**Hand-over after the visit: floor cleaning robot for shops, offices and halls**

The customer runs contract cleaning and can't staff its night shifts. It wants a self-driving machine that sweeps, scrubs and leaves the floor dry in one pass. Plan on 1,500 a year.

- **Work:** sweep at least 600 mm wide and scrub at least 450 mm. Carry 16 litres of clean water.
- **Running time:** four hours on a charge at a mean draw of 300 W, from a 25.6 V supply.
- **Size:** at most 950 long, 800 wide and 800 high, with everything that sticks out. It must turn round in a 1.2 m aisle. Dry mass at most 85 kg.
- **Travel:** at least 1 m/s, and ramps of 1 in 12 with a full load. After an emergency stop it halts within 0.5 m on a dry level floor and holds on the ramp, even if its computer has hung.
- **Site:** people, trolleys and shelf feet are in the way. Snagging on a door jamb must not break anything. Some floors end at open stairs. Expect grit, water and detergent underneath.
- **Handling:** staff also push it by hand, with a grip 800 mm up or higher. They lean on its top; allow 300 N. Daily emptying and rinsing should need no tools.
- **Dock (already installed):** two contacts 48 mm apart, 140 mm above the floor, on a nose whose top is at 180 mm. It gives 29 V and 25 A.

We have our usual machine shop, sheet metal, welding and assembly. Our regular suppliers cover castings, forgings, pressings, extrusions, plastics and rubber by every common method, springs, coatings, composites and electronics.

**Design reasoning**

**What the floor and the aisle ask for**

I start with mass, because grip, brakes and battery hang on it. I work with 70 kg dry, though adding up the assemblies comes nearer 75. With 16 kg of water and 1 kg of litter the bad case is 92 kg. A 1 in 12 ramp then pulls back with 92 × 9.81 × 0.083 = 75 N.

The 1.2 m aisle settles where the drive goes. With two driven wheels near mid-length the robot turns on the spot, and its furthest point is a side brush tip 0.52 m from the turning centre, so the circle is 1.04 m. Driven wheels at the rear, some 240 mm further back, would put that tip at about 0.73 m and fail.

For scrubbing I compare discs with a roller. Two discs covering 450 mm take about 240 mm of the length, while a 70 mm roller under its hood takes 84. The roller wins, and a second one can sweep ahead of the wheels. From the front I place two 190 mm side brushes, the sweep roller, the wheels, the scrub roller and the squeegee. The brushes stand 245 mm either side of the middle and sweep 680 mm; the scrub roller's bristles are 499 mm long.

**Keeping the tyres on the floor**

Four castors and two rigid drive wheels won't do: at the foot of the ramp the wheels would hang 11 mm in the air. So each wheel sits on a trailing arm, milled from 25.4 mm 6061 plate, under a coil spring. The spring gives 2.87 N/mm × 66 mm = 190 N. With 37 N for wheel and arm, each tyre presses with about 227 N. The wheel drops 22.6 mm and rises 13.7; even the foot of an 8 degree ramp asks for only 19.

The ramp takes 75 / 2 × 0.0825 = 3.1 N m per wheel. I buy 165 mm hub motors rated 6.5 N m, which need no gearing, each with a spring-applied 8 N m brake. Together the brakes pull 16 / 0.0825 = 194 N, which stops 92 kg from 1.2 m/s in 0.34 m. Braking also lifts the tyre about the arm's pivot. I put the pivot 30 mm below the axle, so each tyre loses 97 × 52.5 / 90 = 57 N; at axle height it would lose 89.

**Lowering three tools without tilting them**

The rollers and squeegee must lift clear for travel. A single 80 mm arm would tilt a deck by 16 degrees over 22 mm of travel, and lift one edge of the sweep hood about 35 mm above the other. I use two parallel links and a self-locking 250 N actuator, in three nearly equal modules. Each actuator's upper pin floats 8 mm in a slot, so on a level floor the tool presses with its own weight and the actuator doesn't force it down.

That puts roughly 60 N on the sweep roller. At a friction of 0.4 it needs 60 × 0.4 × 0.035 = 0.84 N m. A 0.4 N m motor through a 16 to 48 tooth belt gives about 1.1 at 1,000 rpm. The hoods are bent from 1.52 mm 304 sheet and the end plates cut from 2.66, because grit and detergent live there. Each roller draws out to the left once its service door and idler cover are off.

The squeegee trails from an upright pivot and swings 15 degrees each way. Its curved rubber blades span about 700 mm, well past the scrubbed lane. Two star knobs hold it in slots open to the rear, so a snagged squeegee pulls out.

**Water above, current ahead**

The chassis is a folded S355 sheet 190 mm up. Ten turned posts carry an aluminium tray above it, and four pillars, with the handle's two guides behind them, carry the upper shell. The gap between the shells is the lidar's window; the neck behind it leaves a view of about 240 degrees. Electronics stand at the front of the tray and tanks at the rear, with a splash wall between. The battery hangs low between the wheels and comes out upward through the well under the lid.

One 300 W blower serves either the squeegee's waste tank or the dust bag, through a flap valve. The tanks are closed vessels with a neck, so at 1,500 a year I have them rotationally moulded in HDPE. At the blower's full 20 kPa, a waste tank wall 4 mm thick would see 0.386 × 0.02 × 248² / 4² = 30 MPa, above HDPE's yield. At 6 mm it is about 13 MPa, with creep and the ports in its walls still to be reckoned in before release. The clean tank sees no suction and stays at 4.

Shells, lid, doors and bumper are moulded ABS, since kerbs, bosses and tabs have to grow out of their walls; thermoforming gives none of those on the inside. They need draft, so both bodies lean in by 1.5 degrees. Frame parts are lasered and bent, which needs no stamping dies. Pins, stubs and posts are turned from stock bar, with the bar's own diameter kept wherever it can be.

Both contacts of the stop button lie in the contactor's coil circuit. Pressing it cuts every drive and lets the brakes fall in, whatever the computer does. Cables to the chassis pass through one edge-trimmed port behind the lidar's view, with loops at decks and wheels. All ten leads to the upper shell and lid share one plug, reached through the well.

**Putting it together**

Posts, cheeks and hangers go on the chassis, then the wheel arms. The decks and squeegee are built on the bench and pinned to their links. Castors and lower shell follow, then the loaded tray, tanks and upper shell. Battery, hatch, dust box and well panel then go in from above, the way they come out in service, and the lid is screwed on last.

**Check against the brief**

The model below doesn't have the stair sensors and the safety scanners asked for in this list yet; all of them must be in before it's released.

- Sweeping 680 mm against 600 and scrubbing 499 mm against 450: met.
- Water: 16 litres not assured. The tank's body holds 15.9 and its neck about 0.2, and the moulding's spread can take more than the 0.1 to spare, so the tank must grow.
- Four hours: 300 W × 4 h = 1,200 Wh against 25.6 × 50 = 1,280. Met only with a new battery; at 80% of its capacity it lasts 3.4 hours. And the 300 W is for scrubbing alone: the sweep roller adds 0.84 × 105 = 88 W, so four hours of sweeping and scrubbing together need 1,552 Wh, a miss. The battery must grow or the draw fall. To be tested.
- Size, with the handle stowed: about 830 long from brush tips to drain hose, or 865 with the squeegee swung to its stop, 710 wide over the squeegee and 709 high over the stop button, against 950, 800 and 800. Met. Turning circle 1.04 m: met.
- Dry mass 70 to 75 kg against 85: met by estimate, to be weighed.
- Speed 1.2 m/s against 1: met. Ramp: met, with 3.1 N m per wheel against the motor's 6.5 and the brake's 8.
- Stop within 0.5 m: to be tested. The 0.34 m excludes the brakes' delay and needs a grip of 97 / 170 = 0.57; a wet floor won't give that. The limit leaves 0.13 s for the delay; if it's longer, top speed must fall.
- Stop with a hung computer: met.
- Door jamb: driving forward, the squeegee breaks away; the release force is to be tested. In reverse the slots don't release it, and only its guide rollers and its swing protect it: also to be tested.
- Stairs: missed at full speed, and in reverse, where no sensor looks down. The floor sensors look down only 61 mm ahead of the front castors' contact, enough for about 0.4 m/s. The map and depth camera must slow it near stairs. It also needs sensors at front and rear that see the edge a full wet-floor stopping distance ahead of the castors, reckoned for its speed at that moment so that it can still creep up and clean there, with a reverse speed to suit, and that open the contactor's coil circuit without the computer.
- People, trolleys and shelf feet: missed behind the robot, and ahead of it if its computer hangs; the rest is to be tested. Lidars, cameras and six sonars must slow the robot first, because the bumper has only 5 mm of travel. A hung computer would ignore the lidars, and nothing looks for people behind, so the front lidar must give way to a safety scanner and the rear must get one too; they're bulkier, and the slot and the tail have to be worked out for them. Both need fields that shorten as the robot slows, and must cut the contactor's coil but not the start relay, or each passer-by would strand it until someone pressed start.
- A dry floor: to be tested. The squeegee is wider than the scrubbed lane.
- Grit, water and detergent: to be tested, above all on the wheel motors, side brush motors and lift actuators. All of them, brakes included, are ordered to IP65, like the roller motors.
- Grip: 930 mm with the handle raised, against 800, met. The wheel driver holds the brakes open for pushing.
- Leaning: the pillars carry 300 N, since one alone buckles near 5 kN. The 3 mm lid misses: 300 N midway between its side rests, 554 mm apart, puts over 50 MPa in its ribs, and ABS yields near 40. It needs deeper ribs or a middle support; then it, and the shell where it overhangs ahead of the pillars, are to be tested.
- No tools: met. A socket-head screw in the doors over the litter drawer and both rollers would need a key, so each door has one M5 screw with a folding ring, turned by hand. Its head is sunk in the door, where no jamb can catch it. The idler covers have thumb screws; tanks, dust bag and squeegee open by hand.
- Dock: met. The contacts sit 48 mm apart at 140 mm, and the drain outlet above them starts at 206, clear of the nose's 180.

Some limits stay open until the customer answers. The waste tank reports full at about 11.5 litres, so it may need emptying before the clean tank is dry. At the pump's full 0.3 l/min the water lasts 53 minutes, far short of a charge. With no night staff to refill or empty it, the flow must fall to about 11.5 / 240 = 0.048 l/min, which the waste tank can take, or the tanks must grow. The drawer holds only 0.7 litres. Dust suction rests while the blower lifts water; if one pass then leaves dust, it needs a second blower. The scrub roller presses with only about 40 N, which suits daily cleaning but not old, bonded dirt.

design.py (build123d, millimetres) builds the pieces and their assembly, and ends with product, the parts list, where each made piece names the folder of its shop programs. Its other words: bodies: what moves as one, the first standing still; joins: how the copies of a body hold; joints: a tree, each at 0 in the pose drawn; stops: copies that meet at the end of a range; loops: pins that close a linkage; couples: gears, screws, belts and cables; rolls: how it runs on the floor; springs: their two ends; cables: drawn only; order: each copy with the way it comes from, and how far; show: about six seconds of the product at work; along: threaded on before the wire is fixed; carries: the load of its use; yearly: how many are made in a year; spec: the ratings, loads, sizes and flows of such a product; drives: what moves each axis; tools: tool points with their payload. Part 1 of 5:

FILE: design.py
"""Commercial floor cleaning robot: sweeps, vacuums and scrubs. Its front is toward -y, its left toward +x."""
import functools
import math

from build123d import *


SIDES = (1, -1)  # left, right
SHEET, THIN, PLATE = 2.66, 1.52, 4.76  # stock thicknesses; each bends to a radius of its thickness, the plate to PLATE_BEND
PLATE_BEND = 6
CLEAR = {3: 3.4, 4: 4.5, 5: 5.5, 6: 6.6}  # clearance holes
TIGHT = 0.04  # by which bought parts are larger than the seats that they are pressed into
PILOT = 3.4  # for 4.2 thread-forming screws
CLINCH = {4: (5.4, 7.9, 2), 5: (6.4, 8.7, 2), 6: (8.7, 11, 4)}  # self-clinching nuts: hole, across, high
NUT_HOLE = {d: size[0] for d, size in CLINCH.items()}

# Shells
DRAFT = 1.5
LEAN = math.tan(math.radians(DRAFT))
WALL, SKIN, FILM = 4, 3, 1  # large and small mouldings, and plates that are stuck on
COVE, SMALL_COVE, ROOT = WALL / 2, SKIN / 2, 1  # radii of their inside corners, and of those at ribs and thin walls
FRONT, REAR, CORNER = -370, 366, 58
BODY_HALF, BODY_Z, BODY_REAR_Z, TOP, CROWN, BLEND = 292.5, 260, 288, 690, 3500, 8
STEP_Y = (3, 53)  # where the slot climbs
FACE_ANGLE = 41
FACE = Plane((0, -273, 609), x_dir=(1, 0, 0), z_dir=(0, -math.sin(math.radians(FACE_ANGLE)), math.cos(math.radians(FACE_ANGLE))))
RECESS = 2
DISPLAY, DISPLAY_R, DISPLAY_BORDER, DISPLAY_BODY = (331, 190), 16, 2.5, (304, 168)
DOME_AT, DOME_HOLE = (-224, -72), 48
READER_AT, READER_RECESS, READER_SLOPE, READER_BODY = (209, -78), (32, 38), 60, (18, 22)
STRIP_Y, STRIP, INSERT_D, BUTTON_X, BUTTON_HOLE = -142, (304, 68), 68, 108, 22.3  # 22 mm panel buttons, IEC 60947-5-1
KEY_HOLE, STOP_TRAVEL = 22.5, 3
WINDOW_Z, WINDOW, CAMERA_Z, CAMERA_HOLE, CAMERA_SLOT = 434, (35, 144), 475, 16, 15  # the window is slotted under the lens
GAUGE_Y, GAUGE_Z, GAUGE, TICKS, TICK_PITCH = 192, 458, (30, 270), 9, 28
LID_Y, WELL_Z, SEAM = (-98, 277), 620, 1.5
LID_RIBS, LID_OPEN, LID_RESTS = (-88, -58, 212, 244), 98, [(s * 277, 130) for s in SIDES]
LID_GRIP_Y, LID_GRIP_Z = (-75, 25), 635  # a notch for the fingers in its right edge
RING_Y, RING_D, RING_BAND, RING_FLOOR, RING_GAP = 74, 226, 15, 684, 0.7
HINGE_X, HINGE_Y, HINGE_Z, HINGE_PITCH, HINGE_LEAF, HINGE_BARREL = 150, 278, 668, 30, 6, 13
HINGE_AXIS_Z = HINGE_Z + HINGE_BARREL / 2
CHANNEL_HALF, CHANNEL_Y, CHANNEL_Z, LID_NOTCH = 226, 308, 654, (246, 289)
SPRUE_Y, NECK_SPRUE_Y, SPRUE_HOLE = 100, 88, 10  # drilled out; the lid's lead passes the upper one in a sealing grommet
# The well's floor is sealed, and spills run off its open sides. Battery, fuses and the body's plug are reached through an opening with a kerb
WELL_OPENING, WELL_OPENING_R, KERB, PANEL_Z, PANEL_GASKET = ((-200, 200), (-83, 82)), 10, (3, 6), WELL_Z + 8, 3
PANEL, PANEL_R, PANEL_SCREWS = ((-221, 221), (-91, 90)), 12, [(s * 210, y) for s in SIDES for y in (-55, 54)]
BODY_SOCKET, SOCKET_Z, BODY_PLUG_H = ((235, -10), (60, 30, 26), 38), 604, 34  # hangs under the well's floor
SOCKET_SCREWS = [(BODY_SOCKET[0][0], BODY_SOCKET[0][1] + s * BODY_SOCKET[2]) for s in SIDES]

SKIRT_HALF, SKIRT_Z, DECK_Z, DECK_REAR_Z, DECK_EDGE = 293, 48, 207, 259, 6
HEM = [(195, SKIRT_Z, 20), (240, 82, 30), (300, 82, 20), (322, 89, 20)]  # the skirt's edge over the squeegee
NECK_HALF, NECK_Y, NECK_NOSE, NECK_REAR, NECK_Z = 268, -85, (130, -223), 355, 286
VENT_Y, VENT_Z = (-66, 12), (228, 264)
FLARE_Z, FLARE_OUT, FLARE_FRONT = (86, 116), 12, -367.3
DEPTH_Z, DEPTH_RIM, DEPTH_HOLE, DEPTH_LENSES, LENS_D = 100, (106, 29), (90, 18), (-26, 0, 26), 10
FLARE = Plane((0, FLARE_FRONT - FLARE_OUT * (FLARE_Z[1] - DEPTH_Z) / (FLARE_Z[1] - FLARE_Z[0]), DEPTH_Z), x_dir=(1, 0, 0), z_dir=(0, FLARE_Z[0] - FLARE_Z[1], FLARE_OUT))
SONAR, SONAR_HOLE, SONAR_X, SONAR_FRONT_Z, SONAR_Y, SONAR_SIDE_Z = (38, 20), (33, 15), 152, 129, (-297, 300), 113
DOOR_Z, DOOR_R, DOOR_GAP, DOOR_MARK_Z = 152, 10, 0.8, 95
DOOR_DRAFT = 1.4  # each upright edge leans in by this, from the floor to the top
DOORS = {"front": dict(y=(-266, -87), screw=(-101, 59)), "rear": dict(y=(97, 276), screw=(263, 96))}
BUMPER_HALF, BUMPER_FRONT, BUMPER_END, BUMPER_KNEE, BUMPER_R = 297, -388, -311, 69, 44
BUMPER_POST_X, BUMPER_STOP_X, BUMPER_SWITCH_X, BUMPER_POST_Z, BUMPER_SEAT, BUMPER_TRAVEL = 150, (100, 205), 45, 60, -384.4, 5
BUMPER_BACKING, CLIFF_SENSORS = 215, [(s * 130, -351) for s in SIDES]  # half the steel behind the bumper
LIDAR_Y, LIDAR_BASE, LIDAR_BULGE, LIDAR_PITCH = -302, 60, 70, (44, 20)
CHARGE_Z, CHARGE_HOLE = 140, (90, 26)

# Handle
HANDLE_HALF, HANDLE_Y, HANDLE_DEEP, HANDLE_TOP = 222, 330, 36, 680
HANDLE_SWELL = [(30, -1.5, -1.5), (42, 1, 6), (50, 1, 6), (66, -1.5, -1.5)]  # the bar swells into each side of the clamp: x, wider by, higher by
CLAMP_HALF, CLAMP_Z, CLAMP_TOP, CLAMP_Y, CLAMP_SLOPE = 48, 669, 693, (307, 357), (14, 15)
CLAMP_FLARE = 7  # the feet of its arches lean by so many degrees, for the mould's shut-off
HANDLE_KEY, HANDLE_KEY_Y, HANDLE_KEY_TOP, KEY_STEM, RELEASE, RELEASE_Z = (56, 11), 332, 696, (30, 5), (40, 9), 667  # the button, and the cable release under it
LEG_X, LEG_D, LEG_WALL, LEG_Z, HANDLE_TRAVEL, LEG_STOP_Z = 180, 19.05, 2, (345, 677), 250, 358
GUIDE_D, GUIDE_WALL, GUIDE_SLOT, LEG_PIN = 25.4, 3, 7, (6, 22)
LOCK_Z, LOCK_PIN, LOCK_HOLE, LOCK_TRAVEL, WIRE_HOLE, WIRE_OFF = 333, 6, 6.5, 3, 4, 4  # a pin at each leg's foot locks it, stowed and raised
FOOT_H, FOOT_THREAD, FOOT_GROOVE, FOOT_GROOVE_Z, ACCESS_HOLE = 24, 11, (12.4, 5.3), 16.5, 12  # a screw in each guide's wall hooks into its foot's groove

# Frame
CHASSIS_Z, CHASSIS_HALF, CHASSIS_Y, CHASSIS_FLANGE = 190, 281, (-352, 345), 24
CHASSIS_TOP = CHASSIS_Z + SHEET
TRAY_Z = 291
TRAY_TOP = TRAY_Z + SHEET
POSTS = [(s * x, y) for x, y in ((105, -185), (245, -62), (205, 56), (215, 315), (132, 195)) for s in SIDES]  # the last two also hold the tanks' pan
POST_D, POST_NECK = 22.225, 12
PILLARS = [(s * 238, y) for y in (-78, 58) for s in SIDES]
PILLAR_D, PILLAR_HOLE = 15.875, 10.5
SHELL_BOSSES = [(s * 190, -290) for s in SIDES]
BATTERY, BATTERY_Y, BATTERY_PLAY, CRADLE_Z = (250, 136, 222), -21, 0.75, 61
BATTERY_BAY, BATTERY_STRAP = (110, 45, 60), (110, 25)  # the step in which its sockets face upward, and its lifting strap
HATCH_HOLE = ((-128, 128), (-92, 60))  # in tray and neck; the battery comes out through it
HATCH_SCREWS = [(s * 135, y) for s in SIDES for y in (-35, 45)]
CRADLE_HALF = BATTERY[0] / 2 + BATTERY_PLAY + SHEET
CRADLE_SCREWS = [(s * (CRADLE_HALF + 13), y) for s in SIDES for y in (-2, 34)]
CASTOR_H, CASTOR_X, FRONT_CASTOR_Y, REAR_CASTOR_X, REAR_CASTOR_Y = 70, 95, -312, 88, 239
STANDS = {"front": dict(half=125, y=FRONT_CASTOR_Y, wide=50), "rear": dict(half=118, y=REAR_CASTOR_Y, wide=42)}
BRACKET_Y, BRACKET_SCREWS = -364, [(s * 55, -325) for s in SIDES]
DEPTH_SCREWS = [(s * 25, -349) for s in SIDES]

# Drive wheels
WHEEL_X, WHEEL_Y, WHEEL_D, WHEEL_W, AXLE_D = 218, 8, 165, 50, 16
WHEEL_Z = WHEEL_D / 2
BRAKE_D, BRAKE_LEVER = 64, 52
ARM_X, ARM_W, ARM_PIVOT, ARM_SEAT, ARM_CLAMP_Y = 171, 25.4, (-90, -30), 37.5, 21  # from the axle; the pivot is low, so that braking takes little load off the tyre
ARM_SLIT, ARM_JAW, ARM_THREAD, STOP_HOLE, STOP_SLEEVE = 2, 14, 13, 30, 14
ARM_BELOW, AXLE_FLAT, ARM_STOP_R, ARM_STOP_LEAN = 17, 7, 40, 2.5  # the stop pin stands over the pivot, and its hole leans forward
ARM_STOP = (ARM_PIVOT[0] - ARM_STOP_R * math.sin(math.radians(ARM_STOP_LEAN)), ARM_PIVOT[1] + ARM_STOP_R * math.cos(math.radians(ARM_STOP_LEAN)))
ARM_SWING = math.degrees(2 * math.asin((STOP_HOLE - STOP_SLEEVE) / 4 / ARM_STOP_R))
ARM_RANGE = [-ARM_SWING - ARM_STOP_LEAN, ARM_SWING - ARM_STOP_LEAN]  # the wheel drops 22.6 and rises 13.7; the foot of an 8 degree ramp asks for 19
WHEEL_CHEEK_Y, WHEEL_CHEEK_HALF, WHEEL_CHEEK_PITCH = WHEEL_Y + ARM_PIVOT[0], 42, 60
SPIGOT_D, SPIGOT_H, SPIGOT_FLANGE = 29, 10, (38.1, 3)
# Springs: wire, outside, active coils, free length, fitted length
WHEEL_SPRING = (3, 36, 8, 130, CHASSIS_Z - WHEEL_Z - ARM_SEAT - 2 * SPIGOT_FLANGE[1])  # 190 N, and 125 N at full droop
BUMPER_SPRING = (0.9, 13, 4, 27, BRACKET_Y - BUMPER_SEAT)

# Lifts: the y of the moving pivots, the way to the fixed ones, and the height of the actuator's pin
LIFTS = {"sweep": (-190, -1, 243), "scrub": (148, -1, 243), "squeegee": (228, 1, 269)}
LINK, LINK_Z, LINK_EYE, LINK_WEB = 80, (119, 147), 18, 15
DECK_CLEAR = 18  # the decks are drawn with their bristles so far over the floor
DECK_RANGE, SQUEEGEE_RANGE = (-22.5, 4), (-5, 30)  # the actuators' end switches are set to these; at the low end, bristles and blades are bent on the floor
FLOAT, FLOAT_SLOT = 8, 8.4  # the actuator's pin rises in a slot once the floor carries the deck, which then presses with its own weight
PIN_D, PIN_HOLE, PIN_SEAT, PIN_END, CLIP_D, CLIP_T, CLIP_GROOVE = 7.938, 8.1, 8, 3, 6, 0.7, 0.8  # E-clips DIN 6799
BUSH_D, BUSH_FLANGE, BUSH_PLAY, SIDE_PLAY = 10, 1, 0.2, 0.5  # play beside a milled piece, and between bent ones
BRACKET_HALF = 50
LINK_HALF = BRACKET_HALF + SIDE_PLAY + BUSH_FLANGE + SHEET
HANGER_HALF = LINK_HALF + BUSH_FLANGE + SIDE_PLAY + SHEET
HANGER_SCREW_X, ACTUATOR_W, CHEEK_SCREW = 34, 36, (16, 14)
CHEEK_X = ACTUATOR_W / 2 + 0.5
WHEEL_CHEEK_X = ARM_W / 2 + BUSH_FLANGE + BUSH_PLAY
GRIPS = {"Link axle": 2 * LINK_HALF, "Hanger axle": 2 * HANGER_HALF, "Actuator pin": 2 * (CHEEK_X + SHEET), "Arm pin": 2 * (WHEEL_CHEEK_X + PLATE)}

# Decks; y from the roller's axis
DECKS = {"sweep": dict(y=-200, hood=(-40, 84), knobs=(-28, 28)), "scrub": dict(y=145, hood=(-42, 42), knobs=(-28, 28))}
ROLLER_D, HOOD_X, HOOD_Z, PLATE_Z, COVER_Z, ARCH_Z = 70, (-250, 274), (36, 98), 26.5, 31, 115  # rubber skirts and the belt guard reach lower than the steel
ROLLER_Z = DECK_CLEAR + ROLLER_D / 2
DRIVE_X, COVER_X = HOOD_X[0] - SHEET, HOOD_X[1] + SHEET
KNOB_Z = 106
TEETH, BELT_PITCH, BELT_TEETH, BELT_CENTRES = (16, 48), 3, 84, 76.5  # HTD 3M
MOTOR_Z, MOTOR_PCD, MOTOR_PILOT, PULLEY_X = ROLLER_Z + BELT_CENTRES, 39, 25, -255
HOUSING_D, HOUSING_PCD, HOUSING_SPIGOT, HOUSING_FLANGE = 28, 41, 2.5, 5
BEARING_BORE, BEARING_D, BEARING_W, BEARING_SHOULDER = 8, 22, 7, 12  # 608, ISO 15
BEARING_SEAT = BEARING_D - 0.01  # K7; the shafts are js5, and the bearings' bores are made up to 0.008 under size
DOG, DOG_PIN_AT, STUB_COLLAR, STUB_THREAD, ROLLER_PLAY = 36.5, 17, 9, 7, 1
DOG_CONE, ROLLER_FUNNEL = (5, 11), (30, 9)  # across and long: together they find each other from 12 off centre
SHAFT_FLAT = 0.5  # under each pulley's set screw
BEARING_X = HOOD_X[0] - HOUSING_SPIGOT + 2 * BEARING_W  # the drive shaft's shoulder
GUARD_R, GUARD_DEEP, GUARD_SCREWS = 28.5, 27, [(s * 33.5, 81) for s in SIDES]
BIN_Y, BIN_Z, BIN_LIP_Z = (42, 80.5), (29 + THIN, 93.5), 72  # a drawer of 0.7 litres; dust and fluff go on to the bag
BIN_END, BIN_GRIP_Z, BIN_STUD, BIN_STUD_AT = 260, 64, (8, 1.3), (250, 61)  # a finger pocket behind its end, and a stud that drops into the runner
RUNNER_Y, RUNNER_Z = 38.5, 43  # the hood's lower edge is folded into a runner for the drawer
RAMP = [(RUNNER_Y, RUNNER_Z), (36, RUNNER_Z), (30.5, 32), (23, 24), (15, 19.2), (15, DECK_CLEAR), (19, DECK_CLEAR), (27, 24.5), (33, 30), (RUNNER_Y, 32)]  # follows the bristles
SKIRTS = [("sweep", -26, 37), ("scrub", 1, 34)]  # on the idler covers; a third is on the drawer
DUST_PORT, HOSE_D, CUFF_BORE, HOSE_TAIL, CUFF = (110, 62), 30, 24, 25.4, (31, 24, 18)  # suction hose; its cuffs, stretched over their tails: across, long, pushed on
SPRAY_D, SPRAY_Y, SPRAY_X, SPRAY_BEND, SPRAY_TOP = 7.938, -28, (-230, 265), 16, 140  # ahead of the roller's axis
JETS = range(-216, 241, 38)
BRUSH_X, BRUSH_Y, BRUSH_D, TUFTS = 245, -335, 190, 10
BRUSH_ARM_Z, BRUSH_ARM_W, BRUSH_PCD, BRUSH_PILOT = 52, 44, 28, 22

# Squeegee
BLADE_T, BLADE_H, NOTCH, NOTCH_PITCH, NOTCHES = 3, 42, 6, 2.9, 14
BLADES = {"front": dict(y=320, radius=945, angle=21.7), "rear": dict(y=354, radius=763, angle=26.6)}  # of their outer faces
BEAM_HALF, BEAM_RAKE, BEAM_Z, RETAINER_HALF = 355, 8, (11, 45), 300
BLADE_FREE, INSERT, INSERT_TAPER = 22, (8, 12.7), 1  # the retainer and the beam's rear wall end so high, and both blades trail; hole and length of an M6 heat-set insert
PORT_Y, KNOB_X, KNOB_Y, PAD_Z = 337, 68, 334, 56
GUIDE_AT, GUIDE_ROLLER, GUIDE_EDGE = (327, 252.5), (56, 13), 4
TAIL_SCREWS, TAIL_CASTOR, TAIL_T = [(250, 299), (272, 292.5)], (268, 342), 9.525
BLADE_LAY = 3.5  # the blades lay over by so much before the tail castors carry; these are screwed up as the blades wear
SWING_Y, SWING, SWING_Z, SWING_DROP, SWING_HALF, SWING_PIN = LIFTS["squeegee"][0], 15, HOOD_Z[1] - 2, 49, 25, 13.9
SWING_STOP_Y, SWING_STOP_Z = 35, 86  # two tabs that the arm meets
SWING_STOP_X = (SWING_HALF + SWING_STOP_Y * math.sin(math.radians(SWING))) / math.cos(math.radians(SWING))
SWING_TAIL, SWING_POST = 9, (38, -17)
SWING_SPRING = (0.8, 6.5, 14, 22, SWING_POST[0] - 2 - SWING_TAIL)

# Water and air
TANK, TANK_X, TANK_R, TANK_MAT, TANK_NECK, TANK_MOUTH = (256, 224, 309), 133, 24, 4, (132, 26), 112
TANK_WALL, TANK_VENT = {1: 4, -1: 6}, (3, 15)  # the waste tank stands the blower's full suction; the clean tank breathes through its neck
TANK_Z = TRAY_TOP + THIN + TANK_MAT
PAN_H, NECK_SEAL = 22, (131.5, 156, 12)  # the pan's walls hold the tanks' feet; foam rings, stretched over their necks and squeezed under the well, seal them and hold them down
TANK_FRONT, TANK_REAR, TANK_TOP = GAUGE_Y - TANK[1] / 2, GAUGE_Y + TANK[1] / 2, TANK_Z + TANK[2]
SIGHT_Z, AIR_Z, FILTER_Z = (335, 575), 560, 470
SUCTION_X, FEED_AT, LEVEL_X, LEVEL_Z, DRAIN_AT = -60, (180, 330), 80, {1: 345, -1: 530}, (-175, 170)
FLOAT_Y, FLOAT_SEAT = 52, 8  # from the air port: the switch says full at z = 530, and the ball shuts at 546, under the inlet
DRAIN_D, DRAIN_TAIL, DRAIN_BORE, DRAIN_Z, DRAIN_REACH, DRAIN_SLOT = 25, 20, 16.5, 266, 45, ((48, 84), 20, (DRAIN_AT[0], DRAIN_AT[1] + 18))
OUTLET_Z, OUTLET_HOLE, OUTLET_OUT, DRAIN_CLIP_AT = 228, (36, 36), 20, (-30, 575)  # the drain hose leaves at the rear, and is clipped up above the water
SPLASH_HALF, SPLASH_Y, SPLASH_FOOT, SPLASH_H = 279, -98, 15, 80  # parts the wet end of the tray from the electrics
SPLASH_SCREWS = [(s * x, SPLASH_Y - 9.5) for s in SIDES for x in (90, 268)]
BOX, BOX_R, BOX_Y, BOX_TOP, BOX_SCREWS = (220, 124), 16, -16, 636, [(s * 50, -16) for s in SIDES]
BOX_Z, BOX_INLET = TRAY_TOP + SHEET, (50, 570)
INLET_TURN, BOW_R, BOW_ANGLE, BOW_Y = 65, 114, 41, (6, 20)  # the dust box's elbow points aside, and its hose stands in a bow that pays out as the sweep deck drops
BLOWER_AT, BLOWER_FEET, BUFFER_H, MUFFLER_AT = (-198, -10), 43, 15, (-158, -72)
BLOWER_SCREWS = [(BLOWER_AT[0] + BLOWER_FEET * math.cos(math.radians(a)), BLOWER_AT[1] + BLOWER_FEET * math.sin(math.radians(a))) for a in (20, 140, 260)]

# Flat pieces cut from sheet: size, thickness and corner radius
PADS = {
    "Name plate": ((56, 14), FILM, 3), "Vent foam": ((92, 46), 3, 6), "Side skirt": ((42, 26), 3, 5),
    "Battery pad": ((60, 100), 12, 10), "Lid rest": ((10, 200), SEAM, 3), "Splash flap": ((HOOD_X[1] - HOOD_X[0] - 2, 28), 2, 2),
}

# Bought units: where they stand, their size, and the half pitch of their two screws
TRAY_UNITS = {
    "Computer": ((0, -290), (150, 110, 48), 82), "Wheel driver": ((-200, -165), (120, 97, 31), 67),
    "Roller driver": ((205, -200), (90, 56, 28), 52), "Pump": ((190, -20), (50, 90, 48), 32), "Water valve": ((250, 15), (26, 30, 44), 20),
    "Fuse block": ((-50, -175), (64, 50, 30), 39), "Main fuse": ((45, -210), (60, 26, 24), 37), "Contactor": ((45, -172), (44, 40, 50), 29),
}
SPEAKER = ((-200, -226), (60, 40, 22), 37)  # hangs under the tray, and sounds through the slot
SECOND_DRIVER_Y = -142
CHASSIS_UNITS = {"Dock diode": ((205, 250), (50, 40, 24), 32)}
BOARD, BOARD_T, BOARD_PITCH, STANDOFF = (130, 90), 1.6, (120, 80), 10
BOARDS = {"Control board": (-180, -285), "Power board": (180, -285)}
PLUG_PITCH, PLUG_EDGE = 15, (55, 35)
PLUGS = {  # from the board's middle
    "Control board": {
        **{name: (x, PLUG_EDGE[1]) for name, x in {"right brush": -50, "left brush": -35, "sweep lift": -20, "scrub lift": 0, "squeegee lift": 20, "sonars": 35, "left bumper": 50}.items()},
        **{name: ((k - 3) * PLUG_PITCH, -PLUG_EDGE[1]) for k, name in enumerate(("ring lamp", "slot light", "cliff sensors", "air valve", "water valve", "pump", "blower"))},
        **{name: (PLUG_EDGE[0], k * PLUG_PITCH - 20) for k, name in enumerate(("computer", "CAN", "clean level", "waste level"))},
        "supply": (-PLUG_EDGE[0], -10), "right bumper": (-PLUG_EDGE[0], 10),
    },
    "Power board": {
        **{name: ((k - 3) * PLUG_PITCH, PLUG_EDGE[1]) for k, name in enumerate(("supply", None, "key", None, "stop", "start", "contactor")) if name},
        **{name: ((2 * k - 3) * PLUG_PITCH, -PLUG_EDGE[1]) for k, name in enumerate(("computer", "display", "lidar", "dome lidar"))},
    },
}
HARNESS_PORT = ((-15, -131), (150, 30))
TRAY_PORTS = [((DUST_PORT[0], DECKS["sweep"]["y"] + DUST_PORT[1]), 36), (MUFFLER_AT, 50), ((-6, 331), 36), (TRAY_UNITS["Water valve"][0], 14)]
CABLE_HOLE, DUST_HOLE, SEAL_T, SEAL_FLANGE = 26, 44, 3, 1.5
CABLE_PORTS = [(s * x, y) for s in SIDES for x, y in ((70, -200), (165, -140), (140, 75))] + [(-110, -130), (-110, 150), (95, 325), (255, DECKS["scrub"]["y"] + SPRAY_Y)]
CHASSIS_PORTS = [(TRAY_PORTS[0][0], DUST_HOLE)] + [(place, CABLE_HOLE) for place in CABLE_PORTS]
LIGHT_PORT = ((-265, -300), CABLE_HOLE)


# ---------------------------------------------------------------- planes, outlines and features
def level(z):
    return Plane.XY.offset(z)


def side(x):
    """Sketched in y and z; it faces +x."""
    return Plane.YZ.offset(x)


def front(y):
    """Sketched in x and z; it faces -y."""
    return Plane.XZ.offset(-y)


WAYS = {"+Z": (0, 0, 0), "-Z": (180, 0, 0), "+X": (0, 90, 0), "-X": (0, -90, 0), "+Y": (-90, 0, 0), "-Y": (90, 0, 0)}
OUT = {1: "+X", -1: "-X"}


def at(x, y, z, way="+Z", turn=0):
    """A place whose z axis points the given way, turned about it."""
    return Location((x, y, z), WAYS[way]) * Location((0, 0, 0), (0, 0, turn))


def outline(*corners):
    """A face through corners (u, v) or (u, v, radius)."""
    spots = [Vector(c[0], c[1]) for c in corners]
    ends, edges = [], []
    for k, (corner, p) in enumerate(zip(corners, spots)):
        a, b = (spots[k - 1] - p).normalized(), (spots[(k + 1) % len(spots)] - p).normalized()
        r, half = corner[2] if len(corner) > 2 else 0, math.radians(a.get_angle(b)) / 2
        ends.append((p + a * (r / math.tan(half)), p + b * (r / math.tan(half))))
        if r:
            edges.append(Edge.make_three_point_arc(ends[-1][0], p + (a + b).normalized() * (r / math.sin(half) - r), ends[-1][1]))
    edges += [Edge.make_line(ends[k - 1][1], ends[k][0]) for k in range(len(ends))]
    face = Face(Wire.combine(edges)[0])
    return face if face.normal_at().Z > 0 else -face


def mirrored(*corners):
    """An outline that is symmetric about its v axis, from the corners of one half."""
    return outline(*corners, *[(-c[0], *c[1:]) for c in corners[::-1]])


def strip(points, thickness=SHEET, radius=None):
    """The section of a sheet with square bends: points run along one face, and the metal lies to their left."""
    radius, spots = radius or thickness, [Vector(*p) for p in points]
    ways = [(b - a).normalized() for a, b in zip(spots, spots[1:])]
    near, far = [], []
    for p, a, b in zip(spots, ways[:1] + ways, ways + ways[-1:]):
        turn = round(a.cross(b).Z)
        q = p + Vector(0, 0, 1).cross(a + b if turn else a) * thickness
        near.append((p.X, p.Y, {0: 0, 1: radius + thickness, -1: radius}[turn]))
        far.append((q.X, q.Y, {0: 0, 1: radius, -1: radius + thickness}[turn]))
    return outline(*near, *far[::-1])


def prism(plane, face, length, taper=0, both=False, mode=Mode.ADD):
    """Feature: a face, sketched on a plane and extruded."""
    with BuildSketch(plane) as sketch:
        add(face)
    extrude(sketch.sketch, amount=length, taper=taper, both=both, dir=plane.z_dir, mode=mode)


def rounds(plane, places, d, length, taper=0, mode=Mode.ADD):
    """Feature: round bosses, standing on a plane."""
    with BuildSketch(plane) as sketch:
        with Locations(*places):
            Circle(d / 2)
    extrude(sketch.sketch, amount=length, taper=taper, dir=plane.z_dir, mode=mode)


def holes(plane, places, d, length=None):
    """Feature: holes from a plane, so far along its normal; without a length, through all."""
    rounds(plane if length else plane.offset(-800), places, d, length or 1600, mode=Mode.SUBTRACT)


def turned(*profile, mode=Mode.ADD):
    """Feature: a profile of (diameter, z) or (diameter, z, radius), revolved about z."""
    with BuildSketch(Plane.XZ) as sketch:
        add(outline(*[(p[0] / 2, *p[1:]) for p in profile]))
    revolve(sketch.sketch, Axis.Z, mode=mode)


def panel(size, r=0, centre=(0, 0), grow=0):
    """A rectangle with round corners; with r="full", a slot."""
    w, h = size[0] + 2 * grow, size[1] + 2 * grow
    with BuildSketch() as sketch:
        with Locations(centre):
            if r == "full":
                SlotOverall(max(w, h), min(w, h), rotation=90 * (h > w))
            elif r:
                RectangleRounded(w, h, r + grow)
            else:
                Rectangle(w, h)
    return sketch.sketch


def span(u, v, r=0, grow=0):
    """A panel from u[0] to u[1] and from v[0] to v[1]."""
    return panel((u[1] - u[0], v[1] - v[0]), r, (sum(u) / 2, sum(v) / 2), grow)


def grid(pitch, centre=(0, 0)):
    return [(centre[0] + i * pitch[0] / 2, centre[1] + j * pitch[1] / 2) for i in SIDES for j in SIDES]


def circle_of(d, count, start=0, centre=(0, 0)):
    return [(centre[0] + d / 2 * math.cos(a), centre[1] + d / 2 * math.sin(a)) for a in (math.radians(start + 360 * k / count) for k in range(count))]


def both_sides(places):
    return [(s * x, y) for s in SIDES for x, y in places]


def unit_screws(unit, y=None):
    (x, own_y), _, half = unit
    return [(x + s * half, own_y if y is None else y) for s in SIDES]


def stand_screws(stand):
    return grid((2 * stand["half"] + 42, stand["wide"] - 22), (0, stand["y"]))


def frame_pivot(lift):
    return lift[0] + lift[1] * LINK


def skirt_x(z):
    return SKIRT_HALF - (z - SKIRT_Z) * LEAN


def body_wall(way, z):
    """The upper shell's outer face toward the left (1), the right (-1) or the front (0), with its origin at height z."""
    if way:
        return Plane((way * (BODY_HALF - (z - BODY_Z) * LEAN), GAUGE_Y, z), x_dir=(0, way, 0), z_dir=(way, 0, LEAN))
    return Plane((0, FRONT + (z - BODY_Z) * LEAN, z), x_dir=(1, 0, 0), z_dir=(0, -1, LEAN))


def on_crown(x, y, above=0):
    """A place on the crowned top, square to it."""
    return Location((0, y, TOP - CROWN), (0, math.degrees(math.asin(x / CROWN)), 0)) * Location((0, 0, CROWN + above))


def crown(inset=0):
    """All that lies under the crowned top."""
    with BuildPart() as part:
        with BuildSketch(front(0)):
            with BuildLine():
                edge = TOP - CROWN + math.sqrt((CROWN - inset) ** 2 - 400**2)
                ThreePointArc((-400, edge), (0, TOP - inset), (400, edge))
                Polyline((400, edge), (400, 0), (-400, 0), (-400, edge))
            make_face()
        extrude(amount=450, both=True)
    return part.part


CHEEK_SCREWS = [p for y, _, _ in LIFTS.values() for p in grid((2 * (CHEEK_X + CHEEK_SCREW[0]), 2 * CHEEK_SCREW[1]), (0, y))]
WHEEL_CHEEK_SCREWS = [p for s in SIDES for p in grid((2 * (WHEEL_CHEEK_X + CHEEK_SCREW[0]), WHEEL_CHEEK_PITCH), (s * ARM_X, WHEEL_CHEEK_Y))]
HANGER_SCREWS = [(s * HANGER_SCREW_X, frame_pivot(lift)) for lift in LIFTS.values() for s in SIDES]
STAND_SCREWS = [p for stand in STANDS.values() for p in stand_screws(stand)]
SPRING_SEATS = [(s * ARM_X, WHEEL_Y) for s in SIDES]
GUIDE_SEATS = [(s * LEG_X, HANDLE_Y) for s in SIDES]
GUIDE_SCREW_Z = TRAY_TOP + FOOT_GROOVE_Z
LIDAR_SCREWS = grid(LIDAR_PITCH, (0, LIDAR_Y))
CHASSIS_UNIT_SCREWS = [p for unit in CHASSIS_UNITS.values() for p in unit_screws(unit)]
TRAY_UNIT_SCREWS = [p for unit in TRAY_UNITS.values() for p in unit_screws(unit)] + unit_screws(TRAY_UNITS["Roller driver"], SECOND_DRIVER_Y)
BOARD_SCREWS = [p for centre in BOARDS.values() for p in grid(BOARD_PITCH, centre)]
HINGE_SCREW_X = [s * HINGE_X + k * HINGE_PITCH / 2 for s in SIDES for k in SIDES]
BUTTONS = [-BUTTON_X, 0, BUTTON_X]


# ---------------------------------------------------------------- upper body
@functools.cache
def body_skin(inset=0, bottom=BODY_Z - 10):
    """The upper body as one solid, so far inside its outer face."""
    with BuildPart() as skin:
        prism(level(bottom), span((-BODY_HALF, BODY_HALF), (FRONT, REAR), grow=(BODY_Z - bottom) * LEAN - inset), TOP + 10 - bottom, taper=DRAFT)
        add(crown(inset), mode=Mode.INTERSECT)
        fillet([e for e in skin.edges() if e.center().Z > bottom + 1], CORNER - inset)
        split(bisect_by=FACE.offset(-inset), keep=Keep.BOTTOM)
        fillet(skin.faces().filter_by(FACE)[0].edges(), BLEND - inset)
    return skin.part


def lid_profile(grow):
    """The lid seen from the side; the well that it lies in is larger."""
    y0, y1, z = LID_Y[0] - grow, LID_Y[1] + grow, WELL_Z + SEAM - grow
    relief = [(y1, HINGE_Z + 2 - grow), (y1 + 26, TOP + 20 - grow), (y1 + 26, TOP + 30)] if grow > 0 else [(y1, TOP + 30)]
    return outline((y0 + 2, z, 8 + grow), (y1 - 1.5, z, 8 + grow), *relief, (y0, TOP + 30))


def top_recesses(grow=0):
    """What is sunk into the upper body: the lid's well, the hinges' ledge and the handle's channel."""
    with BuildPart() as sunk:
        prism(level(CHANNEL_Z - grow), span((1 - CHANNEL_HALF, CHANNEL_HALF - 1), (CHANNEL_Y, REAR + 40), grow=grow), 70, taper=-2)
        fillet(sunk.edges().group_by(Axis.Z)[0].sort_by(Axis.Y)[0], COVE + grow)
        prism(side(0), lid_profile(SEAM + grow), 400, both=True)
        prism(level(HINGE_Z - grow), span((-CHANNEL_HALF, CHANNEL_HALF), (LID_Y[1] - 20, CHANNEL_Y + 10), 1, grow), 50, taper=-2)
        prism(level(HINGE_Z - grow), span((-LID_NOTCH[0], LID_NOTCH[0]), (LID_Y[1] - 15, LID_NOTCH[1]), 3, grow), 50, taper=-2)
    return sunk.part


@functools.cache
def body_room():
    with BuildPart() as room:
        add(body_skin(WALL, BODY_Z - 20))
        add(top_recesses(WALL), mode=Mode.SUBTRACT)
        corners = [(LID_Y[0], TOP), (LID_Y[1], HINGE_Z - WALL), (CHANNEL_Y, HINGE_Z - WALL), (REAR, CHANNEL_Z)]  # round the well, before and behind the ledge, and behind the channel
        fillet([room.edges().sort_by_distance((0, y, z))[0] for y, z in corners], COVE)
    return room.part


def under_body():
    """All that lies under the upper shell's rim."""
    with BuildPart() as under:
        prism(side(0), outline((-600, 100), (600, 100), (600, BODY_REAR_Z), (STEP_Y[1], BODY_REAR_Z, 50), (STEP_Y[0], BODY_Z, 70), (-600, BODY_Z)), 500, both=True)
    return under.part


def make_upper_shell(drilled=True):
    deck = level(WELL_Z - 2 * WALL)
    with BuildPart() as shell:
        add(body_skin())
        add(top_recesses(), mode=Mode.SUBTRACT)
        add(body_room(), mode=Mode.SUBTRACT)
        add(under_body(), mode=Mode.SUBTRACT)
        # the kerb
        prism(level(WELL_Z - 1), span(*WELL_OPENING, WELL_OPENING_R, KERB[0]), KERB[1] + 1, taper=1)
        fillet(shell.edges(Select.NEW), SMALL_COVE)
        # display, domed lidar and card reader
        prism(FACE.offset(-RECESS), panel(DISPLAY, DISPLAY_R, grow=0.5), 10, mode=Mode.SUBTRACT)
        prism(FACE.offset(-RECESS), panel(READER_RECESS, 5, READER_AT, -RECESS * math.tan(math.radians(READER_SLOPE))), RECESS + 1, taper=-READER_SLOPE, mode=Mode.SUBTRACT)
        prism(FACE, panel(DISPLAY_BODY, 4, grow=1), 6, both=True, mode=Mode.SUBTRACT)
        prism(FACE, panel(READER_BODY, 2, READER_AT, 0.2), 6, both=True, mode=Mode.SUBTRACT)
        holes(FACE.offset(-6), [DOME_AT], DOME_HOLE + 0.4, 12)
        # button strip
        add(strip_blank(0.6, -5), mode=Mode.SUBTRACT)
        holes(level(TOP - 8), [(x, STRIP_Y) for x in BUTTONS if x], BUTTON_HOLE + 0.4, 10)
        # camera window and gauges
        prism(body_wall(0, WINDOW_Z).offset(-RECESS), panel(WINDOW, "full", grow=0.3), 5, mode=Mode.SUBTRACT)
        holes(front(FRONT + 20), [(0, CAMERA_Z)], CAMERA_HOLE + 1, 30)
        prism(side(0), panel(GAUGE, "full", (GAUGE_Y, GAUGE_Z), 0.5), 400, both=True, mode=Mode.SUBTRACT)
        # the well's floor
        holes(deck, [(s * TANK_X, GAUGE_Y) for s in SIDES], TANK_NECK[0] + 4, 20)
        prism(deck, span(*WELL_OPENING, WELL_OPENING_R), 20, taper=-1, mode=Mode.SUBTRACT)
        rounds(level(WELL_Z - 1), PANEL_SCREWS, 9, PANEL_Z - WELL_Z + 1, taper=1)
        rounds(level(WELL_Z - WALL - 2), PANEL_SCREWS, 9, 3, taper=-1)
        holes(level(WELL_Z - WALL + 0.5), PANEL_SCREWS, PILOT, 20)
        rounds(level(SOCKET_Z), SOCKET_SCREWS, 9, WELL_Z - WALL - SOCKET_Z + 1, taper=-1)
        holes(level(SOCKET_Z), SOCKET_SCREWS, PILOT, WELL_Z - WALL - SOCKET_Z - 0.5)
        holes(deck, PILLARS, PILLAR_HOLE, 20)
        if drilled:
            holes(front(REAR + 5), [(x, GUIDE_SCREW_Z) for x, _ in GUIDE_SEATS], ACCESS_HOLE, 15)
            holes(deck, [(0, SPRUE_Y)], SPRUE_HOLE, 20)
            holes(level(TOP - 8), [(0, STRIP_Y)], KEY_HOLE, 10)
        # bosses for the hinges and collars for the handle's guides
        bosses = [(x, HINGE_Y + HINGE_PITCH / 2) for x in HINGE_SCREW_X]
        rounds(level(HINGE_Z - 17), bosses, 10, 14, taper=-1)
        holes(level(HINGE_Z - 15.5), bosses, 4, 20)
        rounds(level(CHANNEL_Z - 24), GUIDE_SEATS, GUIDE_D + 6, 21, taper=-1)
        rounds(level(CHANNEL_Z - 25), GUIDE_SEATS, GUIDE_D + 0.5, 25 - WALL, taper=0.6, mode=Mode.SUBTRACT)
        holes(level(CHANNEL_Z - 6), GUIDE_SEATS, LEG_D + 0.6, 10)
    return shell.part


def make_well_panel():
    """Lies round the dust box."""
    with BuildPart() as part:
        prism(level(0), span(*PANEL, PANEL_R), SHEET)
        prism(level(0), panel(BOX, BOX_R, (0, BOX_Y), 1.5), SHEET, mode=Mode.SUBTRACT)
        holes(level(0), PANEL_SCREWS, CLEAR[4])
    return part.part


GASKET_HUG, GASKET_HOLE = 0.8, 10


def make_panel_gasket():
    """Is squeezed on the kerb, and hugs the dust box."""
    with BuildPart() as part:
        prism(level(0), span(*PANEL, PANEL_R), PANEL_GASKET)
        prism(level(0), panel(BOX, BOX_R, (0, BOX_Y), -GASKET_HUG), PANEL_GASKET, mode=Mode.SUBTRACT)
        holes(level(0), PANEL_SCREWS, GASKET_HOLE)
    return part.part


def strip_blank(grow=0, inset=0):
    with BuildPart() as blank:
        prism(level(TOP - 10), panel(STRIP, "full", (0, STRIP_Y), grow), 20)
        add(crown(inset), mode=Mode.INTERSECT)
        add(crown(RECESS), mode=Mode.SUBTRACT)
    return blank.part


def make_button_strip():
    with BuildPart() as part:
        add(strip_blank())
        holes(level(0), [(x, STRIP_Y) for x in BUTTONS], BUTTON_HOLE + 0.2)
    return part.part


def make_key_insert():
    with BuildPart() as part:
        rounds(level(0), [(0, 0)], INSERT_D, FILM)
        holes(level(0), [(0, 0)], BUTTON_HOLE)
    return part.part


def make_display_frame():
    with BuildPart() as part:
        prism(level(0), panel(DISPLAY, DISPLAY_R), RECESS)
        prism(level(0), panel(DISPLAY, DISPLAY_R, grow=-DISPLAY_BORDER), RECESS, mode=Mode.SUBTRACT)
    return part.part


def make_camera_window():
    with BuildPart() as part:
        prism(level(0), panel(WINDOW, "full"), SKIN)
        prism(level(0), span((0, 0), (CAMERA_Z - WINDOW_Z - CAMERA_SLOT, CAMERA_Z - WINDOW_Z), "full", CAMERA_HOLE / 2 + 0.3), SKIN, mode=Mode.SUBTRACT)
    return part.part


def make_gauge_lens():
    """z = 0 is the shell's inner face."""
    with BuildPart() as lens:
        prism(level(-2), panel(GAUGE, "full", grow=4), 2)
        prism(level(0), panel(GAUGE, "full"), WALL + 1.5, taper=2)
        fillet(lens.faces().sort_by(Axis.Z)[-1].edges(), 2.5)
        prism(level(-2), panel(GAUGE, "full", grow=-2.5), WALL + 1, taper=2, mode=Mode.SUBTRACT)
        with BuildSketch(level(WALL + 1)):
            with Locations((4, 0)):
                with GridLocations(0, TICK_PITCH, 1, TICKS):
                    Rectangle(12, 1.5)
        extrude(amount=1, mode=Mode.SUBTRACT)
    return lens.part


def ring_channel(floor, grow):
    """The drafted groove for the light ring, or the bulge under it."""
    outer, inner = RING_D + 2 * grow, RING_D - 2 * (RING_BAND + grow)
    with BuildPart() as channel:
        turned((inner, floor), (outer, floor), (outer + 0.4, TOP + 1), (inner - 0.4, TOP + 1))
    return channel.part.moved(Location((0, RING_Y, 0)))


def lid_notch():
    (y0, y1), rise = LID_GRIP_Y, LID_GRIP_Z - WELL_Z
    return outline((y0, WELL_Z), (y1, WELL_Z), (y1 - rise, LID_GRIP_Z, 8), (y0 + rise, LID_GRIP_Z, 8))


def make_lid():
    bosses = [(x, HINGE_Y - HINGE_PITCH / 2) for x in HINGE_SCREW_X]
    with BuildPart() as lid:
        add(body_skin())
        prism(side(0), lid_profile(0), 400, both=True, mode=Mode.INTERSECT)
        add(body_skin(SKIN, BODY_Z - 20), mode=Mode.SUBTRACT)
        with BuildPart(mode=Mode.PRIVATE) as under:  # groove, ribs and hinge bosses
            add(ring_channel(RING_FLOOR - SKIN, SKIN + RING_GAP))
            for y in LID_RIBS:
                prism(level(TOP - 15), panel((470, 1.6), centre=(0, y)), 15, taper=-0.7)
            rounds(level(HINGE_Z + HINGE_LEAF), bosses, 10, 15, taper=-1)
            add(crown(SKIN / 2), mode=Mode.INTERSECT)
        add(under.part)
        add(ring_channel(RING_FLOOR, RING_GAP), mode=Mode.SUBTRACT)
        prism(side(-BODY_HALF), lid_notch(), 30, mode=Mode.SUBTRACT)
        holes(level(HINGE_Z), bosses, 3.9, HINGE_LEAF + 10.5)
        holes(level(0), [(0, RING_Y + (RING_D - RING_BAND) / 2)], 6)
    return lid.part


def make_light_ring():
    with BuildPart() as ring:
        rounds(level(RING_FLOOR + 2), [(0, RING_Y)], RING_D, 6, taper=1)
        rounds(level(RING_FLOOR + 2), [(0, RING_Y)], RING_D - 2 * RING_BAND, 6, taper=-1, mode=Mode.SUBTRACT)
        add(crown(), mode=Mode.INTERSECT)
    return ring.part


def handle_body(inset=0, bottom=CHANNEL_Z):
    with BuildPart() as bar:
        prism(level(bottom), panel((2 * HANDLE_HALF, HANDLE_DEEP), centre=(0, HANDLE_Y), grow=(CHANNEL_Z - bottom) * LEAN - inset), HANDLE_TOP - inset - bottom, taper=DRAFT)
        fillet([e for e in bar.edges() if e.center().Z > bottom + 1], 12 - inset)
        for s in SIDES:
            for x, wider, higher in HANDLE_SWELL:
                half, top = HANDLE_DEEP / 2 + wider - inset, HANDLE_TOP + higher - inset
                with BuildSketch(side(s * x).shift_origin((s * x, HANDLE_Y, 0))):
                    add(mirrored((half + (CHANNEL_Z - bottom) * LEAN, bottom), (half - (top - CHANNEL_Z) * LEAN, top, 13 + wider - inset)))
            loft(ruled=True)
    return bar.part


def make_handle_bar():
    with BuildPart() as bar:
        add(handle_body())
        add(handle_body(SKIN, CHANNEL_Z - 1), mode=Mode.SUBTRACT)
        rounds(level(CHANNEL_Z), GUIDE_SEATS, LEG_D + 4.5, HANDLE_TOP - CHANNEL_Z - SKIN + 0.5, taper=-0.6)  # sockets
        fillet(bar.edges(Select.NEW), ROOT)
        rounds(level(CHANNEL_Z), GUIDE_SEATS, LEG_D + 0.55, LEG_Z[1] - CHANNEL_Z, taper=0.6, mode=Mode.SUBTRACT)
        for s in SIDES:  # ways for the lock's cables, and the seat of its release
            prism(level(CHANNEL_Z), panel((8, WIRE_HOLE + 1), centre=(s * (LEG_X - LEG_D / 2 - 1), HANDLE_Y)), RELEASE_Z + 3 - CHANNEL_Z, taper=1, mode=Mode.SUBTRACT)
        prism(level(HANDLE_TOP - SKIN - 1), panel(RELEASE, 2, (0, HANDLE_Y), 0.1), SKIN + 2, taper=-1, mode=Mode.SUBTRACT)
    return bar.part


CLAMP_NOSE = Plane((0, CLAMP_Y[0] + CLAMP_SLOPE[0] / 2, CLAMP_TOP - CLAMP_SLOPE[1] / 2), x_dir=(1, 0, 0), z_dir=(0, -CLAMP_SLOPE[1], CLAMP_SLOPE[0]))


def clamp_body(inset=0):
    (y0, y1), (run, rise), bottom, top = CLAMP_Y, CLAMP_SLOPE, CLAMP_Z - bool(inset), CLAMP_TOP - inset
    with BuildPart() as clamp:
        prism(side(0), outline((y0 - 0.4 + inset, bottom), (y1 - inset, bottom), (y1 - 0.6 - inset, top, 18 - inset), (y0 + run + inset / 2, top, 6 - inset), (y0 + inset, CLAMP_TOP - rise - inset / 3, 6 - inset)), 60, both=True)
        prism(front(HANDLE_Y), mirrored((CLAMP_HALF - inset, bottom - 1), (CLAMP_HALF - 1 - inset, top + 1)), 60, both=True, mode=Mode.INTERSECT)
        fillet([e for e in clamp.edges() if abs(e.center().X) > 1 and e.center().Z > bottom + 1], 4 - inset)
    return clamp.part


def clamp_room():
    with BuildPart() as room:
        add(clamp_body(SKIN))
        add(handle_body(-0.05, CHANNEL_Z - 5))
        prism(level(CLAMP_Z), panel((HANDLE_HALF, HANDLE_DEEP + 2), centre=(0, HANDLE_Y)), 5, taper=CLAMP_FLARE)
    return room.part


def make_handle_clamp():
    with BuildPart() as clamp:
        add(clamp_body())
        add(clamp_room(), mode=Mode.SUBTRACT)
        prism(level(CLAMP_TOP - SKIN - 1), panel(HANDLE_KEY, 3, (0, HANDLE_KEY_Y), 0.3), SKIN + 2, taper=-1, mode=Mode.SUBTRACT)
    return clamp.part


def make_name_plate():
    return pad(*PADS["Name plate"])


def make_handle_leg():
    with BuildPart() as leg:
        turned((LEG_D - 2 * LEG_WALL, 0), (LEG_D, 0), (LEG_D, LEG_Z[1] - LEG_Z[0]), (LEG_D - 2 * LEG_WALL, LEG_Z[1] - LEG_Z[0]))
        holes(front(0), [(0, LEG_STOP_Z - LEG_Z[0])], LEG_PIN[0])
        holes(side(0), [(0, RELEASE_Z - LEG_Z[0])], WIRE_HOLE)
    return leg.part


GUIDE_LENGTH = CHANNEL_Z - WALL - TRAY_TOP
LOCK_HOLES = [LOCK_Z - TRAY_TOP, LOCK_Z - TRAY_TOP + HANDLE_TRAVEL]
GUIDE_SLOT_Z = (LEG_STOP_Z - TRAY_TOP - 1, LEG_STOP_Z - TRAY_TOP + HANDLE_TRAVEL - (GUIDE_SLOT - LEG_PIN[0]) / 2)


def make_handle_guide():
    with BuildPart() as guide:
        turned((GUIDE_D - 2 * GUIDE_WALL, 0), (GUIDE_D, 0), (GUIDE_D, GUIDE_LENGTH), (GUIDE_D - 2 * GUIDE_WALL, GUIDE_LENGTH))
        prism(front(0), span((0, 0), GUIDE_SLOT_Z, "full", GUIDE_SLOT / 2), GUIDE_D, mode=Mode.SUBTRACT)
        holes(front(GUIDE_D), [(0, z) for z in LOCK_HOLES], LOCK_HOLE, GUIDE_D)
        holes(front(GUIDE_D), [(0, FOOT_GROOVE_Z)], 5, GUIDE_D)
    return guide.part

def make_guide_foot():
    """Ties a guide, and with it the handle and the shell's rear, down to the tray."""
    root, low, high = FOOT_GROOVE[0], FOOT_GROOVE_Z - FOOT_GROOVE[1] / 2, FOOT_GROOVE_Z + FOOT_GROOVE[1] / 2
    with BuildPart() as foot:
        turned((0, 0), (LEG_D, 0), (LEG_D, low), (root, low), (root, high), (LEG_D, high), (LEG_D, FOOT_H - 1.5), (LEG_D - 3, FOOT_H), (0, FOOT_H))
        holes(level(0), [(0, 0)], 6, FOOT_THREAD)
        holes(level(0), [(0, 0)], 5, FOOT_THREAD + 3)
    return foot.part


# ---------------------------------------------------------------- lower body
def skirt_body(inset, bottom):
    """The chassis shell's walls and stepped top, without neck and flare."""
    shift = inset * 0.4
    with BuildPart() as body:
        prism(level(bottom), span((-SKIRT_HALF, SKIRT_HALF), (FRONT, REAR), grow=(SKIRT_Z - bottom) * LEAN - inset), DECK_REAR_Z + 10 - bottom, taper=DRAFT)
        fillet([e for e in body.edges() if bottom + 1 < e.center().Z < DECK_REAR_Z], CORNER - inset)
        prism(side(0), outline((-500, DECK_Z - inset), (STEP_Y[0] - 3 + shift, DECK_Z - inset, 40 + inset), (STEP_Y[1] + shift, DECK_REAR_Z - inset, 40 - inset), (500, DECK_REAR_Z - inset), (500, 400), (-500, 400)), 400, both=True, mode=Mode.SUBTRACT)
        fillet([e for e in body.edges() if e.bounding_box().min.Z > DECK_Z - 10 and e.bounding_box().size.X < 100 or e.center().Z > DECK_Z - 10 and abs(e.center().Y) > 300], DECK_EDGE - inset)
    return body.part


@functools.cache
def chassis_skin(inset=0, bottom=SKIRT_Z - 10):
    """The lower body as one solid, so far inside its outer face."""
    half, shift, foot = NECK_HALF - inset, inset * 0.4, DECK_Z - 8
    with BuildPart() as skin:
        add(skirt_body(inset, bottom))
        neck = mirrored((NECK_NOSE[0] - shift, NECK_NOSE[1] + inset, 30 - inset), (half, NECK_Y + shift, 20 - inset), (half, NECK_REAR - inset, 38 - inset))
        prism(level(foot), neck, NECK_Z - inset - foot, taper=DRAFT)
        fillet(skin.edges(Select.NEW), COVE + inset)
        fillet(skin.faces().sort_by(Axis.Z)[-1].edges(), COVE + WALL - inset)
        with BuildSketch(level(FLARE_Z[1])):
            add(span((3 - SKIRT_HALF, SKIRT_HALF - 3), (FLARE_FRONT, -150), CORNER - 2, -inset))
        extrude(amount=math.hypot(FLARE_OUT, FLARE_Z[1] - FLARE_Z[0]) * 1.2, dir=Vector(0, -FLARE_OUT, FLARE_Z[0] - FLARE_Z[1]).normalized())
    return skin.part


def door_outline(door, grow=0):
    y0, y1 = DOORS[door]["y"]
    return outline((y0 - DOOR_DRAFT - grow, 0), (y1 + DOOR_DRAFT + grow, 0), (y1 + grow, DOOR_Z + grow, DOOR_R + grow), (y0 - grow, DOOR_Z + grow, DOOR_R + grow))


def under_skirt(doors=False):
    """All that lies under the skirt's edge, which rises over the bumper and the squeegee."""
    with BuildPart() as under:
        nose = [(-600, FLARE_Z[0]), (BUMPER_END - 15, FLARE_Z[0]), (BUMPER_END - 13, SKIRT_Z)]
        prism(side(0), outline((600, -100), (-600, -100), *nose, *HEM, (600, HEM[-1][1])), 500, both=True)
        for door in DOORS if doors else ():
            prism(side(0), door_outline(door, DOOR_GAP), 500, both=True)
    return under.part


def make_lower_shell(sprue_hole=True):
    with BuildPart() as shell:
        add(chassis_skin())
        add(chassis_skin(WALL, SKIRT_Z - 20), mode=Mode.SUBTRACT)
        add(under_skirt(doors=True), mode=Mode.SUBTRACT)
        # sensors, vents and charging contacts
        for y in SONAR_Y:
            prism(side(0), panel(SONAR_HOLE[::-1], "full", (y, SONAR_SIDE_Z)), 400, both=True, mode=Mode.SUBTRACT)
        for s in SIDES:
            prism(front(FRONT + 20), panel(SONAR_HOLE, "full", (s * SONAR_X, SONAR_FRONT_Z)), 40, mode=Mode.SUBTRACT)
        prism(front(FRONT + 20), panel(DEPTH_HOLE, "full", (0, DEPTH_Z)), 40, mode=Mode.SUBTRACT)
        prism(front(REAR + 10), panel(CHARGE_HOLE, 5, (0, CHARGE_Z)), 30, mode=Mode.SUBTRACT)
        prism(front(REAR + 10), panel(OUTLET_HOLE, 5, (DRAIN_AT[0], OUTLET_Z)), 30, mode=Mode.SUBTRACT)
        prism(side(0), span(VENT_Y, VENT_Z, 12), NECK_HALF + 1, both=True, mode=Mode.SUBTRACT)
        prism(level(DECK_Z - 10), panel((LIDAR_BASE, LIDAR_BASE), 8, (0, LIDAR_Y), 1), 20, mode=Mode.SUBTRACT)
        holes(level(DECK_Z - 10), [(0, LIDAR_Y)], LIDAR_BULGE + 2, 20)
        # the neck's top and its seats
        rounds(level(NECK_Z - 1), POSTS, POST_NECK + 8.5, TRAY_Z - NECK_Z + 1, taper=1)
        rounds(level(NECK_Z - 6), POSTS, POST_NECK + 1.6, 12, taper=0.7, mode=Mode.SUBTRACT)
        for place, d in TRAY_PORTS + [((0, NECK_SPRUE_Y), SPRUE_HOLE)] * sprue_hole:
            holes(level(NECK_Z - WALL - COVE), [place], d, 10)
        actuator = span((-CHEEK_X - 7, CHEEK_X + 7), (SWING_Y - 18, SWING_Y + 55), 5)
        for opening in (panel(HARNESS_PORT[1], "full", HARNESS_PORT[0]), span(*HATCH_HOLE, 8), panel(*DRAIN_SLOT), actuator):
            prism(level(NECK_Z - 6), opening, 10, mode=Mode.SUBTRACT)
        rounds(level(CHASSIS_TOP), SHELL_BOSSES, 9, DECK_Z - CHASSIS_TOP - 2, taper=-1)
        holes(level(CHASSIS_TOP), SHELL_BOSSES, PILOT, DECK_Z - CHASSIS_TOP - 2.5)
    return shell.part


def door_face(inset=0):
    """The left wall's outer face, sketched in y and z."""
    return Plane((skirt_x(0), 0, 0), x_dir=(0, 1, 0), z_dir=(1, 0, LEAN)).offset(-inset)


def door_tabs(which):
    y0, y1 = DOORS[which]["y"]
    return y0 + 35, y1 - 35


def door(which, s):
    y0, y1 = DOORS[which]["y"]
    screw = DOORS[which]["screw"]
    with BuildPart() as part:
        prism(door_face(SKIN), door_outline(which), SKIN)
        add(under_skirt(), mode=Mode.SUBTRACT)
        for y in door_tabs(which):  # tabs behind the shell's edge
            prism(door_face(WALL + 0.2), span((y - 12, y + 12), (DOOR_Z - 3, DOOR_Z)), 2)
            prism(door_face(WALL + 2.2), span((y - 12, y + 12), (DOOR_Z - 3, DOOR_Z + 7)), 2)
        rounds(side(CHASSIS_HALF), [screw], 12, skirt_x(screw[1]) - CHASSIS_HALF - 1, taper=-1)
        rounds(side(DOOR_SCREW_X - 2.5), [screw], 20, skirt_x(screw[1]) - DOOR_SCREW_X + 1.5, taper=-1)  # a cup that the screw's head is sunk in
        holes(side(CHASSIS_HALF), [screw], CLEAR[5], 20)
        rounds(side(DOOR_SCREW_X), [screw], 16, 12, taper=-1, mode=Mode.SUBTRACT)
        with BuildSketch(door_face(0.6)):
            with Locations(((y0 + y1) / 2 + 2, DOOR_MARK_Z)):
                Circle(21.5)
                Circle(18, mode=Mode.SUBTRACT)
        extrude(amount=1, mode=Mode.SUBTRACT)
        if s < 0:
            mirror(about=Plane.YZ, mode=Mode.REPLACE)
    return part.part


DOOR_SCREW_X = CHASSIS_HALF + 6


def make_front_door_left():
    return door("front", 1)


def make_front_door_right():
    return door("front", -1)


def make_rear_door_left():
    return door("rear", 1)


def make_rear_door_right():
    return door("rear", -1)


def bumper_body(inset=0, past=0):
    knee = (BUMPER_KNEE - SKIRT_Z) * LEAN
    rows = [(SKIRT_Z - past, past * LEAN, 0, BUMPER_R), (BUMPER_KNEE, -knee, 0, BUMPER_R), (FLARE_Z[0] - 0.5, -knee - 0.4, 7, CORNER - 2)]
    with BuildPart() as body:
        for z, grow, back, r in rows:
            with BuildSketch(level(z)):
                add(span((-BUMPER_HALF, BUMPER_HALF), (BUMPER_FRONT + back, -200), r, grow - inset))
        loft(ruled=True)
    return body.part


def make_bumper():
    posts, stops = [(s * BUMPER_POST_X, BUMPER_POST_Z) for s in SIDES], [(s * x, BUMPER_POST_Z) for s in SIDES for x in BUMPER_STOP_X]
    inside, post_end = BUMPER_FRONT + 2, BRACKET_Y + SHEET
    with BuildPart() as bumper:
        add(bumper_body())
        add(bumper_body(SKIN, 2), mode=Mode.SUBTRACT)
        split(bisect_by=front(BUMPER_END), keep=Keep.TOP)
        # spring seats, guide posts and stops
        rounds(front(BUMPER_SEAT), posts, 15, BUMPER_SEAT - inside)
        rounds(front(post_end), posts, 9, post_end - inside, taper=-0.6)
        rounds(front(post_end), posts, PILOT + 0.2, post_end - inside - 0.6, taper=0.55, mode=Mode.SUBTRACT)
        for place in stops:
            prism(front(BRACKET_Y - BUMPER_TRAVEL), panel((2, 12), centre=place), BRACKET_Y - BUMPER_TRAVEL - inside, taper=-1)
    return bumper.part


def make_depth_window():
    """The depth camera's lenses stand in its holes, and see 85 degrees wide."""
    with BuildPart() as part:
        prism(level(0), panel(DEPTH_RIM, "full", grow=-2.2), 2)
        holes(level(0), [(x, 0) for x in DEPTH_LENSES], LENS_D + 3)
    return part.part


def make_depth_rim():
    with BuildPart() as part:
        prism(level(0), panel(DEPTH_RIM, "full"), THIN)
        prism(level(0), panel(DEPTH_RIM, "full", grow=-2), THIN, mode=Mode.SUBTRACT)
    return part.part


def pad(size, thickness, r=0):
    with BuildPart() as part:
        prism(level(0), panel(size, r), thickness)
    return part.part


def make_vent_foam():
    return pad(*PADS["Vent foam"])


def make_lid_rest():
    return pad(*PADS["Lid rest"])


def make_battery_pad():
    return pad(*PADS["Battery pad"])
